**Hand-over note: vacuum heater customer**

The customer builds small vacuum chambers with electric heaters inside. They need a four-pin power feedthrough: a CF40 flange with a bayonet receptacle outside and four loose leads inside. Volume is 500 a year.

**It must fit**
- A CF40 port to ISO 3669: copper gasket 48.1 mm across and 2 mm thick, six M6 bolts on 58.7 mm. They use a ring spanner about 16 mm across.
- Their cable plugs: MIL-DTL-26482 series 2, shell 14, layout 14-4. I measured one, so hold these sizes against the standard before tools are cut: barrel 22.2 mm outside and 18.6 mm inside, contact face 8.4 mm deep, pins 2.39 mm on a 9 mm circle, three 2 mm studs 3.5 mm behind the mouth and 24.6 mm over their tips.

**It must do**
- Carry 12 A on all four pins at once, at 500 V AC, with the chamber at 60 °C.
- Serve at 1e-7 mbar, with a helium leak below 1e-8 mbar l/s.
- Stand bakes at 90 °C (power off) and an unheated store at -10 °C.
- Take a 250 N sideways knock at the receptacle's mouth, and 100 N on each stud from the plug's ring.

**Room**
- A guard panel, with an opening for the plug, leaves 60 mm above the flange's outer face.
- Nothing rigid may pass the sealing face into the chamber.
- Leads at least 600 mm long; the customer trims them.
- Under 700 g with leads, since a fitter holds it overhead with one hand.

**Delivery**
Sealing face and receptacle must arrive protected. The protection comes off by hand with less than 50 N.

**Cost**
Works cost under €160.

**Our means**
We have the usual vacuum-hardware shop: welding, leak testing, brazing, sheet work, machining, resin casting, cleaning and assembly. Outside we can call on platers, moulders, ceramic and glass-seal houses, foundries, wire and connector dealers.

The designer's answer:

**What the loads amount to**

Air presses on the closed bore. On a 35 mm bore, 1 bar gives 0.1 × 962 mm² = 96 N, which is small. The hard parts are leak paths, heat and temperature change. Gas can creep along the wall, along each pin and between the strands of each lead, so each path needs its own barrier.

**Resin or ceramic**

Brazed ceramic or glass seals stand a far hotter bake than 90 °C. They also need matched metals and a sealed joint round every pin, and the receptacle still has to be built in front. The bake is mild and the cost aim is tight, so I seal all four conductors in one pour of alumina-filled, low-outgassing epoxy.

**Where the resin's length goes**

Behind the insert that holds the pins, the resin covers 20 mm of pin, 8 mm of bare soldered strand and 19.7 mm of insulated lead: 47.7 mm in all. The flange is 12.7 mm thick and nothing rigid may enter the chamber, so a housing stands 38 mm out on the air side. The receptacle's mouth comes 53.0 mm above the flange. The 60 mm limit leaves only a few millimetres more for resin.

The housing is 38.1 mm across. That puts the bolt centres 10.3 mm from its side, and the spanner needs 8 mm.

**One body or two**

Flange and housing in one piece would start as about 1.54 kg of steel, 70 mm across and 50.7 mm long. Two pieces need about 0.8 kg, so cost decides for a weld. Both are 304L. The housing sits in a socket 7.7 mm deep and is TIG-welded at the 35 mm bore, from the vacuum side. The outer seam stays open, so no air is trapped behind the weld and test gas can reach it.

The housing's wall is 7.55 mm thick round its 23 mm bore. The 700 g limit allows that, so I spend no machine time on lightening it.

**Resin that shrinks the wrong way**

Epoxy shrinks more than steel and pulls away from any wall that surrounds it. A lip 0.8 mm thick and 8 mm high therefore stands in the resin. If the outer bond lets go, the resin still closes on the lip's outside. Two grooves, 1 mm deep in the bore, lock the plug endways.

Each pin has 13.5 mm of solid metal between the insert and its solder cup, with three grooves for the resin to grip. The strands behind the cup are filled with solder.

**Receptacle**

A stock receptacle holds its contacts with clips and has a grommet behind them, which would keep resin off the pins. We make our own shell in 6061-T6, nickel-plated so that it earths through its clamped collar. Its rear thread is 7/8-20 UNEF. At 10 N m the clamp is about 10 / (0.2 × 0.0222) = 2.25 kN, or 39 MPa in the 58 mm² thread relief.

The bayonet studs could be milled from the shell, but a plug ring would wear aluminium. They are separate 304 studs, with a conical foot outside and a hollow tail rolled over inside.

A moulded epoxy insert centres the pins. Its key fits a notch in line with the wide keyway. A silicone seal lies on its face.

**Current and voltage**

A 12 AWG lead has 3.3 mm² of copper. At 12 A and 695 mm it sheds 144 × 0.0036 Ω = 0.52 W. A 14 AWG lead would shed 0.83 W, and in vacuum that heat leaves mostly by radiation. I take 12 AWG in PTFE.

The pins are beryllium copper, for strength. Its lower conductivity costs under 0.1 W a pin. The closest live parts are the shoulders of neighbouring pins, 1.76 mm apart in resin. The closest earthed metal is the shell's ledge, 2.0 mm from the pin necks.

**Making 500 a year**

- Flange, housing, shell, studs and pins are turned from bar, which needs no dies.
- The flange's knife flank is finished on the mill in one unbroken spiral and polished along the seal, so no mark crosses it. The flank's root keeps a 0.75 mm cutter radius.
- The housing's lip is milled round with a 5 mm cutter in a 5.2 mm gap.
- The shell's blind keyways are broached, so a groove at their ends takes the chips.
- Insert and seal are compression-moulded. The insert's holes are drilled and reamed from its spigot and key.
- Cap and cover are injection-moulded in LDPE, with thin walls and draft.

**Bought in**

Silver-plated 12 AWG wire, white shrink-sleeve markers, resin, the four mouldings and plating. Bolts and gasket belong to the chamber.

**Order of assembly**

1. Weld housing to flange and leak-test, before any polymer is near.
2. Stand the pins in the insert. Etch the leads' PTFE so that resin bonds to it, fill the strands with solder, solder the leads in and remove all flux.
3. Rivet the studs into the shell. Bond in insert and pins, push on the seal and fit a dummy plug that holds the pins true.
4. Feed the leads through the housing and screw the receptacle in.
5. Stand it connector down, pour, and cure at 70 °C.
6. Test for leaks, continuity and insulation. Fit markers, cover and cap.

**Check against the brief**

- CF40 port: met. Knife edge on 41.9 mm, 0.65 mm deep; holes 6.75 mm on 58.7 mm. If two such flanges meet, their tips are 1.3 mm apart and each bites 0.35 mm into the gasket.
- Spanner room: met, 10.3 mm from bolt centre to housing.
- Plug: built to the measured sizes; to be tested against the standard before tools are cut.
- 12 A on four pins: to be tested. My estimate for leads lying together at 15 A in a 60 °C chamber is 97 °C, close to the resin's 100 °C limit. At 12 A the rise is 0.64 of that, which gives about 84 °C.
- 500 V: gaps as above; insulation to be tested.
- 1e-7 mbar and leak rate: to be tested on every unit.
- 90 °C and -10 °C: to be tested by thermal cycling on the first batch. I estimate 12 to 28 MPa of tension on the resin's bonds between 100 and -20 °C, about what they bear. This is the weakest point; the lip is there for it. No margin is shown, so before release the resin must change to one that shrinks less or gives more, and the sum be redone.
- 250 N knock: to be tested. The barrel's wall is only 0.8 mm over the keyways, and a knock there could dent it; that must be worked out first, and if the wall yields, the shell must be a hardened steel such as 17-4 PH, since soft 304 yields sooner than 6061-T6. In bending, the shell's relief sees 250 × 16.5 / 273 = 15 MPa, 54 MPa with the clamp. The housing's thin end sees 250 × 60.7 / 1563 = 10 MPa, and a weld throat of 1 mm would see 16 MPa.
- 100 N a stud: met in the post only. Even with the load at the tip, bending is 100 × 1.4 / 0.785 = 178 MPa, against about 205 MPa yield for soft 304. I estimate that the foot bears on the aluminium with about 70 MPa. The rolled tail, with a head 0.25 mm thick, must hold the foot down against this bending; its stress has still to be calculated.
- Height: met, 53.0 mm of 60 mm, or 54.2 mm with the cap on.
- Nothing rigid past the sealing face: met in use. The resin ends 2 mm below it.
- Leads: met, 695 mm against 600 mm.
- Mass: met, 620 g against 700 g.
- Protection off with under 50 N: to be tested. I estimate 5 to 25 N for the cap and 25 to 40 N for the cover. Protection on arrival: met, the cap closes the receptacle and the cover hides the knife edge.
- Cost: not costed, so the €160 limit stays open until parts and hours are added up. The single pour, the welded body and the plain moulded covers serve it.

Nothing inside can be repaired, so a leaking unit is replaced.

design.py (build123d, millimetres) builds the pieces and their assembly, and ends with product, the parts list, where each made piece names the folder of its shop programs. Its other words: bodies: what moves as one, the first standing still; joins: how the copies of a body hold; joints: a tree, each at 0 in the pose drawn; holds_by: the pair that keeps a setting, or hand, or load; loose: taken away before the rest moves; flexible: thin and springy; order: each copy with the way it comes from, and how far; show: about six seconds of the product at work; stands: false if it is held, hung or bolted down; mounted: what a wall, door or bench holds; set: formed after fitting; part_of: the larger machine; in_place: wound, tied or threaded where it sits; carries: the load of its use; yearly: how many are made in a year; spec: the ratings, loads, sizes and flows of such a product; harnesses: wires and cables with their ends, holds and runs, cut to length.

FILE: design.py
"""Four-pin epoxy-sealed power feedthrough on a CF40 flange, capped, with its leads coiled."""
from math import cos, radians, tan

from build123d import *


# Flange: CF40 (2.75 in), ISO 3669. Heights count from its sealing face toward the air side.
FLANGE_D, FLANGE_T, FLANGE_EDGE, BREAK = 69.94, 12.7, 0.5, 0.2
BOLTS, BOLT_CIRCLE, BOLT_HOLE = 6, 58.7, 6.75
RECESS_D, RECESS_FLOOR = 48.3, 1.2
KNIFE_D, KNIFE_DEPTH, KNIFE_FLANK, KNIFE_BACK = 41.9, 0.65, 20, 70
ROOT_R = 0.75  # the flank's root, clear under the gasket's edge, keeps the cutter's radius
RECESS_DEPTH = KNIFE_DEPTH + (RECESS_D - KNIFE_D) / 2 * tan(radians(KNIFE_FLANK))
KNIFE_FOOT_D = KNIFE_D - 2 * (RECESS_FLOOR - KNIFE_DEPTH) / tan(radians(KNIFE_BACK))
RIM_GROOVE_R, RIM_GROOVE_DEPTH = 1.5, 0.4
LEAK_GROOVE_R, LEAK_GROOVE_DEPTH = 1.25, 0.7
FLANGE_BORE, SOCKET_D = 35, 38.3
SOCKET_Z = 5

# Housing: 1.5 in, the weld tube of this flange
HOUSING_D, HOUSING_OUT, HOUSING_EDGE = 38.1, 38, 0.8
HOUSING_TOP = FLANGE_T + HOUSING_OUT
HOUSING_L = HOUSING_TOP - SOCKET_Z
HOUSING_BORE, END_WALL, COLLAR_SEAT = 23, 11, 24.2
# A thin lip stands in the resin, which shrinks onto it and seals there even if it leaves the outer wall
LIP_D, LIP_TIP, LIP_ROOT, LIP_ROOT_R = 24.6, 4, 12, 1
KEY_GROOVE_D, KEY_GROOVE_W, KEY_GROOVES = 25, 3.15, (17, 25)  # they lock the resin

# Receptacle: MIL-DTL-26482 series 2, shell 14. Depths count from its mouth, angles from its wide keyway.
BARREL_D, BARREL_BORE, BARREL_OUT, FACE_DEPTH = 22.2, 18.6, 15, 8.4
SHELL_L = BARREL_OUT + END_WALL
COLLAR_D, COLLAR_T, SHELL_EDGE = 24, 1.5, 0.3
# The rear thread, 7/8-20 UNEF, draws the collar onto the housing at 10 N m and earths the shell
THREAD_PITCH, RELIEF_D, RELIEF_W = 1.27, 20.5, 2.65
KEY_ANGLE, KEYWAY_D, CHIP_GROOVE_D, CHIP_GROOVE_W = 30, 20.6, 20.7, 1.5
KEYWAYS = {0: 3.2, 105: 1.6, 140: 1.6, 215: 1.6, 265: 1.6}  # angle: width
# The ledge centres the insert, and its notch under the wide keyway clocks the pins
LEDGE_BORE, LEDGE_T, NOTCH_W, NOTCH_TO = 16.5, 2, 3, 9.15
STUD_ANGLES, STUD_DEPTH, OVER_STUDS = (60, 180, 300), 3.5, 24.6
STUD_D, STUD_L, STUD_EDGE = 2, 3, 0.2
# Each stud's foot seats in a countersink, and its hollow tail is rolled over in a pocket under the bore
STUD_POST, FOOT_D, FOOT_SINK = 1.4, 3.4, 4
TAIL_BORE, RIVET_D, RIVET_T = 1.3, 2.8, 0.25
POCKET_R, POCKET_W, POCKET_DEPTH = 5, 3.2, 0.5
FOOT_CONE, FOOT_END = (FOOT_D - STUD_D) / 2, (OVER_STUDS - BARREL_D + FOOT_SINK - STUD_D) / 2
POCKET_FLOOR = (OVER_STUDS - BARREL_BORE) / 2 - POCKET_DEPTH
SEAL_D, SEAL_T, SEAL_HOLE = 18.3, 1.6, 1.9  # its holes stretch over the pins
RIB_D, RIB_R = 19.1, 0.6  # squeezed into the barrel's bore
CONE_FOOT, CONE_TIP, CONE_H = 4.6, 3.3, 1  # they seat in the plug's chamfers
INSERT_D, INSERT_T, INSERT_HOLE, INSERT_PLAY, INSERT_KEY_TO = 18.3, 6, 3.5, 0.1, 8.9
MOUTH_Z = HOUSING_TOP + BARREL_OUT
LEDGE_DEPTH = FACE_DEPTH + SEAL_T

# Contacts: size 12 pins in layout 14-4. They are potted, so they need no retaining clips.
PINS, PIN_CIRCLE, PIN_ANGLE = 4, 9, 45
NOSE_D, NOSE_L, NOSE_R, NECK_D = 2.39, 8, 1, 3.46
SHOULDER_D, SHOULDER_T, SHANK_D, TAIL_L = 4.6, 1.2, 3.8, 20
WAIST_D, WAIST_W, WAISTS = 3, 1.5, (3, 6.5, 10)  # the resin seals in these unplated grooves
CUP_D, CUP_DEPTH, SCALLOP_L, SCALLOP_R = 2.5, 6.5, 3.5, 2
SHOULDER_Z = MOUTH_Z - LEDGE_DEPTH - INSERT_T
CUP_Z = SHOULDER_Z - TAIL_L

# Resin, and leads of 12 AWG in PTFE (M22759/9)
RESIN_Z = 2  # a level face, without the meniscus at each lead
LEAD_D, LEAD_L, LEAD_CIRCLE, LEAD_STRAIGHT = 2.9, 695, 14, 12
CORE_D, BARE_L = 2.3, 8  # behind the cup the strands are bare and filled with solder
MARKER_L = 6.5

# Cap and cover
DRAFT, CAP_DRAFT = 1, 0.6
CAP_L, CAP_RIM_D, CAP_RIM_T, CAP_EDGE = 15.5, 29, 1.2, 0.3
CAP_D = 26
CAP_GRIP = 0.22  # the plain sleeve gives so far at each stud, at any turn
COVER_D, COVER_L, COVER_WALL, COVER_EDGE = 73.2, 13.5, 1.5, 0.4
COVER_HOLE = 22
BEADS, BEAD_ARC, BEAD_R, BEAD_CATCH = 6, 20, 0.9, 0.25  # they rest in the flange's rim groove

LEAN = 20
COILS = {
    "A": [(5, 48, 30), (15, 77, 23), (43, 105, 15), (74, 109, 11), (105, 93, 11), (120, 73, 11), (117, 46, 9),
          (93, 21, 8), (64, 6, 10), (28, 19, 5), (6, 33, 10), (-3, 57, 11), (14, 83, 10), (51, 98, 10),
          (87, 97, 12), (105, 82, 9), (105, 57, 3), (89, 31, 2), (58, 12, 2), (24, 25, 2), (-7, 47, 1)],
    "B": [(1, 54, 24), (12, 82, 17), (41, 109, 9), (69, 123, 4), (98, 107, 2), (119, 76, 2), (120, 44, 2),
          (101, 15, 2), (71, 1, 3), (42, 1, 6), (11, 20, 4), (3, 51, 5), (19, 75, 4), (71, 96, 5),
          (91, 94, 5), (101, 82, 6), (100, 57, 9), (85, 35, 10), (58, 16, 11), (8, 28, 16)],
    "C": [(-1, 56, 21), (10, 85, 13), (39, 114, 4), (71, 119, 2), (98, 102, 2), (115, 76, 2), (117, 47, 2),
          (99, 17, 4), (70, 2, 7), (36, 4, 11), (11, 25, 6), (9, 51, 6), (18, 78, 8), (64, 101, 4),
          (90, 101, 3), (108, 83, 2), (113, 52, 2), (95, 22, 2), (66, 8, 2), (32, -1, 2)],
    "D": [(5, 48, 26), (16, 76, 18), (44, 104, 10), (74, 111, 6), (102, 96, 6), (117, 76, 6), (116, 48, 5),
          (95, 19, 5), (67, 6, 7), (31, 13, 5), (15, 27, 11), (7, 50, 11), (19, 76, 13), (64, 97, 9),
          (91, 98, 8), (111, 79, 9), (114, 48, 10), (91, 25, 8), (62, 14, 6), (25, 23, 8), (3, 45, 8)]}
MARKED = 13  # the point of each coil that carries the marker
LAY_STEP = 6

UP = (Align.CENTER, Align.CENTER, Align.MIN)
DOWN = (Align.CENTER, Align.CENTER, Align.MAX)
STUD_SEATS = [Rot(0, 0, a) * Pos(OVER_STUDS / 2, 0, -STUD_DEPTH) * Rot(0, 90, 0) for a in STUD_ANGLES]
POCKET = Pos(0, 0, -POCKET_FLOOR - POCKET_R) * Rot(0, 90, 0)


def half_section(*points):
    """(diameter, z) points as (radius, z)."""
    return [(d / 2, z) for d, z in points]


def rims(part, d, *heights):
    """The circular edges of one diameter at the given heights."""
    return [e for e in part.edges().filter_by(GeomType.CIRCLE)
            if abs(2 * e.radius - d) < 0.001 and any(abs(e.arc_center.Z - z) < 0.001 for z in heights)]


def make_flange():
    with BuildPart() as flange:
        with BuildSketch(Plane.XZ) as section:
            Polygon(half_section((FLANGE_BORE, RECESS_FLOOR), (KNIFE_FOOT_D, RECESS_FLOOR), (KNIFE_D, KNIFE_DEPTH),
                                 (RECESS_D, RECESS_DEPTH), (RECESS_D, 0), (FLANGE_D, 0), (FLANGE_D, FLANGE_T),
                                 (SOCKET_D, FLANGE_T), (SOCKET_D, SOCKET_Z), (FLANGE_BORE, SOCKET_Z)), align=None)
            fillet(section.vertices().sort_by_distance((RECESS_D / 2, RECESS_DEPTH))[0], ROOT_R)
            with Locations((RECESS_D / 2, 0)):
                Rectangle(ROOT_R, RECESS_FLOOR, align=(Align.MAX, Align.MIN), mode=Mode.SUBTRACT)
        revolve()
        chamfer(rims(flange, FLANGE_D, 0, FLANGE_T), FLANGE_EDGE)
        with Locations((0, 0, FLANGE_T / 2)):
            Torus(FLANGE_D / 2 + RIM_GROOVE_R - RIM_GROOVE_DEPTH, RIM_GROOVE_R, mode=Mode.SUBTRACT)
        with PolarLocations(BOLT_CIRCLE / 2, BOLTS):
            Hole(BOLT_HOLE / 2)
        chamfer(rims(flange, BOLT_HOLE, 0, FLANGE_T) + rims(flange, SOCKET_D, FLANGE_T), BREAK)
        for side in Plane.XZ, Plane.XZ.rotated((0, 0, 180)):  # the leak-test grooves end at the recess wall
            with BuildSketch(side.offset(RECESS_D / 2 - BREAK)), Locations((0, LEAK_GROOVE_DEPTH - LEAK_GROOVE_R)):
                Circle(LEAK_GROOVE_R)
            extrude(amount=FLANGE_D / 2, mode=Mode.SUBTRACT)
    return flange.part


def make_housing():
    with BuildPart() as housing:
        with BuildSketch(Plane.XZ):
            Polygon(half_section((FLANGE_BORE, 0), (FLANGE_BORE, LIP_ROOT), (LIP_D, LIP_ROOT), (LIP_D, LIP_TIP),
                                 (HOUSING_BORE, LIP_TIP), (HOUSING_BORE, HOUSING_L - END_WALL), (0, HOUSING_L - END_WALL),
                                 (0, HOUSING_L), (HOUSING_D, HOUSING_L), (HOUSING_D, 0)), align=None)
        revolve()
        fillet(rims(housing, FLANGE_BORE, LIP_ROOT) + rims(housing, LIP_D, LIP_ROOT), LIP_ROOT_R)
        with Locations([(0, 0, z) for z in KEY_GROOVES]):
            Cylinder(KEY_GROOVE_D / 2, KEY_GROOVE_W, align=UP, mode=Mode.SUBTRACT)
        with Locations((0, 0, HOUSING_L)):
            CounterBoreHole(BARREL_D / 2, COLLAR_SEAT / 2, COLLAR_T)
        chamfer(rims(housing, HOUSING_D, HOUSING_L), HOUSING_EDGE)
        chamfer(rims(housing, HOUSING_D, 0) + rims(housing, HOUSING_BORE, LIP_TIP) + rims(housing, COLLAR_SEAT, HOUSING_L)
                + rims(housing, BARREL_D, HOUSING_L - COLLAR_T), BREAK)
    return housing.part


def keyway_section():
    with BuildSketch() as section:
        for angle, width in KEYWAYS.items():
            Rectangle(KEYWAY_D, width, rotation=angle, align=(Align.MIN, Align.CENTER))
        Circle(KEYWAY_D / 2, mode=Mode.INTERSECT)
        Circle(LEDGE_BORE / 2)
    return section.sketch


def make_shell():
    keyways = keyway_section()
    with BuildPart() as shell:
        Cylinder(BARREL_D / 2, SHELL_L, align=DOWN)
        with Locations((0, 0, -BARREL_OUT)):
            Cylinder(COLLAR_D / 2, COLLAR_T, align=DOWN)
        with BuildSketch(Plane.XY.offset(-BARREL_OUT - COLLAR_T)):
            Circle(COLLAR_D / 2)
            Circle(RELIEF_D / 2, mode=Mode.SUBTRACT)
        extrude(amount=-RELIEF_W, mode=Mode.SUBTRACT)
        CounterBoreHole(LEDGE_BORE / 2, BARREL_BORE / 2, LEDGE_DEPTH)
        with Locations((0, 0, -LEDGE_DEPTH - LEDGE_T)):
            Cylinder(BARREL_BORE / 2, SHELL_L, align=DOWN, mode=Mode.SUBTRACT)
        with Locations((0, 0, -FACE_DEPTH)):
            Cylinder(CHIP_GROOVE_D / 2, CHIP_GROOVE_W, align=UP, mode=Mode.SUBTRACT)
        chamfer(rims(shell, BARREL_D, 0) + rims(shell, BARREL_BORE, 0, -SHELL_L), SHELL_EDGE)
        chamfer(rims(shell, BARREL_D, -SHELL_L), (BARREL_D - RELIEF_D) / 2)
        extrude(keyways, -FACE_DEPTH, mode=Mode.SUBTRACT)
        with BuildSketch(Plane.XY.offset(-LEDGE_DEPTH)):
            Rectangle(NOTCH_TO, NOTCH_W, align=(Align.MIN, Align.CENTER))
        extrude(amount=-LEDGE_T, mode=Mode.SUBTRACT)
        with Locations(STUD_SEATS):
            with Locations((0, 0, (BARREL_D - OVER_STUDS) / 2)):
                CounterSinkHole(STUD_D / 2, FOOT_SINK / 2, STUD_L, 90)
            with Locations(POCKET):
                Cylinder(POCKET_R, POCKET_W, mode=Mode.SUBTRACT)
    return shell.part


def make_stud():
    with BuildPart() as stud:
        with Locations((0, 0, -STUD_L)):  # the riveted head takes the shape of the pocket's floor
            Cylinder(RIVET_D / 2, STUD_L, align=UP)
        with Locations(POCKET):
            Cylinder(POCKET_R, POCKET_W, mode=Mode.INTERSECT)
        with BuildSketch(Plane.XZ):
            Polygon(half_section((0, 0), (0, -STUD_L), (STUD_D, -STUD_L), (STUD_D, -FOOT_END), (FOOT_D, FOOT_CONE - FOOT_END),
                                 (FOOT_D, -STUD_POST), (STUD_D, -STUD_POST), (STUD_D, 0)), align=None)
        revolve()
        with Locations(POCKET):
            Cylinder(POCKET_R - RIVET_T, POCKET_W, mode=Mode.SUBTRACT)
        with Locations((0, 0, -FOOT_END)):
            Cylinder(TAIL_BORE / 2, STUD_L, align=DOWN, mode=Mode.SUBTRACT)
        fillet(stud.edges(Select.LAST).filter_by(GeomType.BSPLINE), STUD_EDGE)
        chamfer(rims(stud, STUD_D, 0), STUD_EDGE)
    return stud.part


def make_insert():
    body_t = INSERT_T - LEDGE_T
    with BuildPart() as insert:
        Cone(INSERT_D / 2, INSERT_D / 2 - body_t * tan(radians(DRAFT)), body_t, align=UP)
        with BuildSketch(Plane.XY.offset(body_t)):  # spigot and key
            Circle((LEDGE_BORE - INSERT_PLAY) / 2)
            Rectangle(INSERT_KEY_TO, NOTCH_W - INSERT_PLAY, align=(Align.MIN, Align.CENTER))
        extrude(amount=LEDGE_T)
        chamfer(insert.edges().group_by(Axis.Z)[-1], BREAK)
        with PolarLocations(PIN_CIRCLE / 2, PINS, PIN_ANGLE):
            Hole(INSERT_HOLE / 2)
        chamfer(rims(insert, INSERT_HOLE, 0), BREAK)
    return insert.part


def make_seal():
    with BuildPart() as seal:
        Cylinder(SEAL_D / 2, SEAL_T, align=DOWN)
        with Locations((0, 0, -SEAL_T / 2)):
            Torus(RIB_D / 2 - RIB_R, RIB_R)
        with PolarLocations(PIN_CIRCLE / 2, PINS, PIN_ANGLE):
            Cone(CONE_FOOT / 2, CONE_TIP / 2, CONE_H, align=UP)
            Hole(SEAL_HOLE / 2)
    return seal.part


def make_pin():
    with BuildPart() as pin:
        Cylinder(NOSE_D / 2, INSERT_T + NOSE_L, align=UP)
        fillet(pin.edges().sort_by(Axis.Z)[-1], NOSE_R)
        Cylinder(NECK_D / 2, INSERT_T, align=UP)
        Cylinder(SHOULDER_D / 2, SHOULDER_T, align=DOWN)
        Cylinder(SHANK_D / 2, TAIL_L, align=DOWN)
        with BuildSketch(Plane.XZ), Locations([(WAIST_D / 2, -z) for z in WAISTS]):
            Rectangle(SHANK_D, WAIST_W, align=(Align.MIN, Align.MAX))
        revolve(mode=Mode.SUBTRACT)
        with Locations(pin.faces().sort_by(Axis.Z)[0]):
            Hole(CUP_D / 2, CUP_DEPTH)
        with BuildSketch(Plane.XZ), Locations((SHANK_D, -TAIL_L)):  # the cup opens outward, to the soldering iron
            RectangleRounded(2 * SHANK_D, 2 * SCALLOP_L, SCALLOP_R)
        extrude(amount=SHANK_D, both=True, mode=Mode.SUBTRACT)
    return pin.part


def buried_lead():
    """The way of a lead's jacket through the resin, spreading out from its pin."""
    down = Vector(0, 0, -1)
    return Edge.make_spline([Vector(PIN_CIRCLE / 2, 0, CUP_Z - BARE_L), Vector(LEAD_CIRCLE / 2, 0, 0)], [down, down])


def make_epoxy_plug():
    housing = Pos(0, 0, SOCKET_Z) * make_housing()
    with BuildPart() as contact:  # the room of one pin and its lead
        with BuildSketch(Plane.XY.offset(CUP_Z - BARE_L)), Locations((PIN_CIRCLE / 2, 0)):
            Circle(LEAD_D / 2)
        sweep(path=buried_lead())
        with Locations((PIN_CIRCLE / 2, 0, SHOULDER_Z)):
            add(make_pin())
        with Locations((PIN_CIRCLE / 2, 0, CUP_Z)):
            Cylinder(SHANK_D / 2, CUP_DEPTH, align=UP)
            Cylinder(CORE_D / 2, BARE_L, align=DOWN)
    with BuildPart() as plug:
        with Locations((0, 0, RESIN_Z)):
            Cylinder(FLANGE_BORE / 2, HOUSING_TOP - END_WALL - RESIN_Z, align=UP)
            Cylinder(BARREL_BORE / 2, SHOULDER_Z - RESIN_Z, align=UP)
        add(housing, mode=Mode.SUBTRACT)
        with PolarLocations(0, PINS, PIN_ANGLE):
            add(contact.part, mode=Mode.SUBTRACT)
    return plug.part


def make_cap():
    depth, slope = CAP_L - CAP_RIM_T, tan(radians(CAP_DRAFT))
    taper, bore = depth * slope, OVER_STUDS / 2 - CAP_GRIP - STUD_DEPTH * slope
    with BuildPart() as cap:
        Cylinder(CAP_RIM_D / 2, CAP_RIM_T, align=UP)
        Cone(CAP_D / 2, CAP_D / 2 + taper, depth, align=DOWN)
        Cone(bore + taper, bore, depth, align=DOWN, mode=Mode.SUBTRACT)
        fillet(rims(cap, CAP_RIM_D, CAP_RIM_T) + rims(cap, CAP_D + 2 * taper, 0) + rims(cap, 2 * bore, 0), CAP_EDGE)
        chamfer(rims(cap, 2 * (bore + taper), -depth), CAP_EDGE)
    return cap.part


def make_cover():
    skirt, bore = COVER_L - COVER_WALL, COVER_D - 2 * COVER_WALL
    flare = 2 * skirt * tan(radians(DRAFT))
    with BuildPart() as cover:
        with BuildSketch(Plane.XZ) as section:
            Polygon(half_section((COVER_HOLE, -COVER_WALL), (COVER_D, -COVER_WALL), (COVER_D + flare, skirt),
                                 (bore + flare, skirt), (bore, 0), (COVER_HOLE, 0)), align=None)
            fillet(section.vertices().group_by(Axis.Y)[1].sort_by(Axis.X)[-1], COVER_EDGE)
            fillet(section.vertices().group_by(Axis.Y)[0].sort_by(Axis.X)[-1], COVER_WALL)
            chamfer(section.vertices().group_by(Axis.Y)[-1].sort_by(Axis.X)[0], COVER_EDGE)
        revolve()
        for i in range(BEADS):
            with BuildSketch(Plane.XZ.rotated((0, 0, 360 / BEADS * i))):
                with Locations((FLANGE_D / 2 - BEAD_CATCH + BEAD_R, FLANGE_T / 2)):
                    Circle(BEAD_R)
            revolve(revolution_arc=BEAD_ARC)
    return cover.part


POSE = Pos(0, 0, (COVER_D / 2 - COVER_WALL) * cos(radians(LEAN)) + COVER_WALL) * Rot(90 - LEAN, 0, 0)
AIR = Plane(POSE).z_dir
KEYED = POSE * Rot(0, 0, KEY_ANGLE)
MOUTH = KEYED * Pos(0, 0, MOUTH_Z)
WAYS = {name: KEYED * Rot(0, 0, PIN_ANGLE + 360 / PINS * i) for i, name in enumerate(COILS)}


def lead(name, pin):
    """One lead: etched, stripped, blocked with solder, soldered in its pin, cast in, marked and cut plain."""
    way, coil = WAYS[name], COILS[name]
    straight = [(way * Pos(LEAD_CIRCLE / 2, 0, RESIN_Z - LEAD_STRAIGHT * f)).position for f in (0, 1 / 3, 1)]
    laid = Spline(straight + coil)
    mm = 1 / laid.length
    mark = round(laid.param_at_point(coil[MARKED]) / mm - MARKER_L / 2)

    def place(s):
        return {"at": laid @ (s * mm), "along": laid % (s * mm)}

    def coiled(start, end):
        return [end - start, *[laid @ (s * mm) for s in range(round(start) + LAY_STEP, end - LAY_STEP // 2, LAY_STEP)]]

    return {
        "name": f"Lead {name}", "after": pin,  # soldered while the pins stand dry in the insert, outside the shell
        "ends": {"pin": {"on": pin, "by": "solder", "at": (way * Pos(PIN_CIRCLE / 2, 0, CUP_Z)).position, "out": -AIR},
                 "load": {"by": "open", "at": laid @ (LEAD_L * mm), "out": -(laid % (LEAD_L * mm))}},
        "holds": {"resin": {"by": "Epoxy plug-1", **place(0)}, "marker": place(mark), "tail": place(mark + MARKER_L)},
        "runs": [["pin", round(BARE_L + buried_lead().length - RESIN_Z - 1, 1), "resin"],
                 {"via": ["resin", *coiled(0, mark), "marker"], "dressed": True},
                 {"via": ["marker", MARKER_L, "tail"], "dressed": True, "cover": "white shrink"},
                 {"via": ["tail", *coiled(mark + MARKER_L, LEAD_L), "load"], "dressed": True}],
        # 23 A is one path's rating in air. In vacuum, four loaded together take 15 A each, in a chamber up to 60 C
        "wires": [[name, "pin.1", "load.1", "AWG12 PTFE 1000 V black", 23]]}


if __name__ == "__main__":
    stud, pin = make_stud(), make_pin()
    assembly = Compound(children=[
        POSE * make_flange(),  # Flange-1
        POSE * Pos(0, 0, SOCKET_Z) * make_housing(),  # Housing-1
        MOUTH * make_shell(),  # Shell-1
        *[MOUTH * seat * stud for seat in STUD_SEATS],  # Stud
        KEYED * Pos(0, 0, SHOULDER_Z) * make_insert(),  # Insert-1
        MOUTH * Pos(0, 0, -FACE_DEPTH) * make_seal(),  # Seal-1
        *[way * Pos(PIN_CIRCLE / 2, 0, SHOULDER_Z) * pin for way in WAYS.values()],  # Pin
        KEYED * make_epoxy_plug(),  # Epoxy plug-1
        MOUTH * make_cap(),  # Cap-1
        POSE * make_cover(),  # Cover-1
    ])

studs = [f"Stud-{n + 1}" for n in range(len(STUD_ANGLES))]
pins = [f"Pin-{n + 1}" for n in range(PINS)]
product = {
    "name": "Four-pin power feedthrough on a CF40 flange",
    "yearly": 500,
    "pieces": {
        "Flange": {"folder": "flange", "material": "stainless steel 304L", "finish": "stainless steel"},
        "Housing": {"folder": "housing", "material": "stainless steel 304L", "finish": "stainless steel",
                    "threads": [{"male": False, "d": BARREL_D, "pitch": THREAD_PITCH,
                                 "from": [0, 0, HOUSING_L - COLLAR_T], "to": [0, 0, HOUSING_L - END_WALL]}]},
        "Shell": {"folder": "shell", "material": "aluminium 6061-T6", "finish": "nickel",
                  "threads": [{"male": True, "d": BARREL_D, "pitch": THREAD_PITCH,
                               "from": [0, 0, -SHELL_L], "to": [0, 0, -BARREL_OUT - COLLAR_T - RELIEF_W]}]},
        "Stud": {"folder": "stud", "material": "stainless steel 304", "finish": "stainless steel", "set": True},
        "Insert": {"folder": "insert", "material": "epoxy moulding compound", "finish": "black plastic"},
        "Seal": {"folder": "seal", "material": "silicone", "finish": "#8a3a22 rubber"},
        "Pin": {"folder": "pin", "material": "beryllium copper", "finish": "gold"},
        # An alumina-filled, low-outgassing resin
        "Epoxy plug": {"folder": "epoxy_plug", "material": "cast epoxy", "finish": "#2e2e30 plastic"},
        "Cap": {"folder": "cap", "material": "LDPE", "finish": "#d9cc3a plastic", "flexible": True},
        "Cover": {"folder": "cover", "material": "LDPE", "finish": "#e4e5e9 plastic", "flexible": True}},
    "bodies": {"feedthrough": ["Flange-1"], "cap": ["Cap-1"], "cover": ["Cover-1"]},
    "joins": [["Housing-1", "Flange-1", "weld"],  # TIG, on the vacuum side
              ["Insert-1", "Shell-1", "glue"],
              *[[s, "Shell-1", "stake"] for s in studs],
              *[[p, "Insert-1", "glue"] for p in pins],
              *[["Seal-1", other, "press"] for other in ["Shell-1", *pins]],  # also bonded to the insert
              *[["Epoxy plug-1", other, "glue"] for other in ["Flange-1", "Housing-1", "Shell-1", "Insert-1", *pins]]],
    "joints": [{"name": "uncap", "type": "slide", "on": "feedthrough", "moves": "cap", "at": MOUTH.position,
                "axis": AIR, "range": [0, 2 * CAP_L], "loose": True, "holds_by": ["Cap-1", "Shell-1"]},
               {"name": "uncover", "type": "slide", "on": "feedthrough", "moves": "cover", "at": POSE.position,
                "axis": -AIR, "range": [0, COVER_L], "loose": True, "holds_by": ["Cover-1", "Flange-1"]}],
    "harnesses": [lead(name, p) for name, p in zip(COILS, pins)],
    "order": [{"put": ["Flange-1"]},
              {"put": ["Housing-1"], "from": AIR, "travel": 15},
              {"group": "contacts", "steps": [{"put": ["Insert-1"]}, {"put": pins, "from": -AIR, "travel": 20}]},
              {"group": "receptacle", "steps": [
                  {"put": ["Shell-1"]},
                  *[{"put": [s], "from": Plane(MOUTH * seat).z_dir, "travel": 5} for s, seat in zip(studs, STUD_SEATS)],
                  # Pins and insert are bonded now; a dummy plug holds the pins true until the resin has cured
                  {"put": ["@contacts"], "from": -AIR, "travel": 30},
                  {"put": ["Seal-1"], "from": AIR, "travel": 15}]},
              {"put": ["@receptacle"], "from": AIR, "travel": 25},  # screwed in behind its straight leads
              {"put": ["Epoxy plug-1"], "in_place": "poured"},
              {"put": ["Cover-1"], "from": -AIR, "travel": COVER_L},  # threaded on before the leads are coiled
              {"put": ["Cap-1"], "from": AIR, "travel": 20}],
    "show": [{"move": {"uncap": 2 * CAP_L}, "seconds": 1.5}, {"move": {"uncover": COVER_L}, "seconds": 1.5},
             {"move": {"uncover": 0}, "seconds": 1.5}, {"move": {"uncap": 0}, "seconds": 1.5}],
    "carries": [{"on": ["Shell-1"], "newtons": 100, "way": -AIR}],  # the plug is pushed home
    "stands": False, "mounted": ["Flange-1"], "part_of": "vacuum chamber",
    "spec": {"mates": [["Flange-1", "CF40 flange", POSE.position, -AIR],
                       ["Shell-1", "MIL-DTL-26482 series 2 receptacle 14-4", MOUTH.position, AIR]],
             # The leads and their markers are in the vacuum too
             "vacuum": ["Flange-1", "Epoxy plug-1"], "mbar": 1e-8, "bar": 1, "bake_c": 100, "range_c": [-20, 100],
             "volts": 600, "grams": 620,
             "loads": [{"on": "Epoxy plug-1", "newtons": 290, "way": -AIR},  # proof, 3 bar on the flange's bore
                       {"on": "Shell-1", "newtons": 300, "way": [1, 0, 0], "at": MOUTH.position},  # a knock
                       *[{"on": s, "newtons": 120, "way": AIR} for s in studs]]}}  # the plug's ring at 2.3 N m
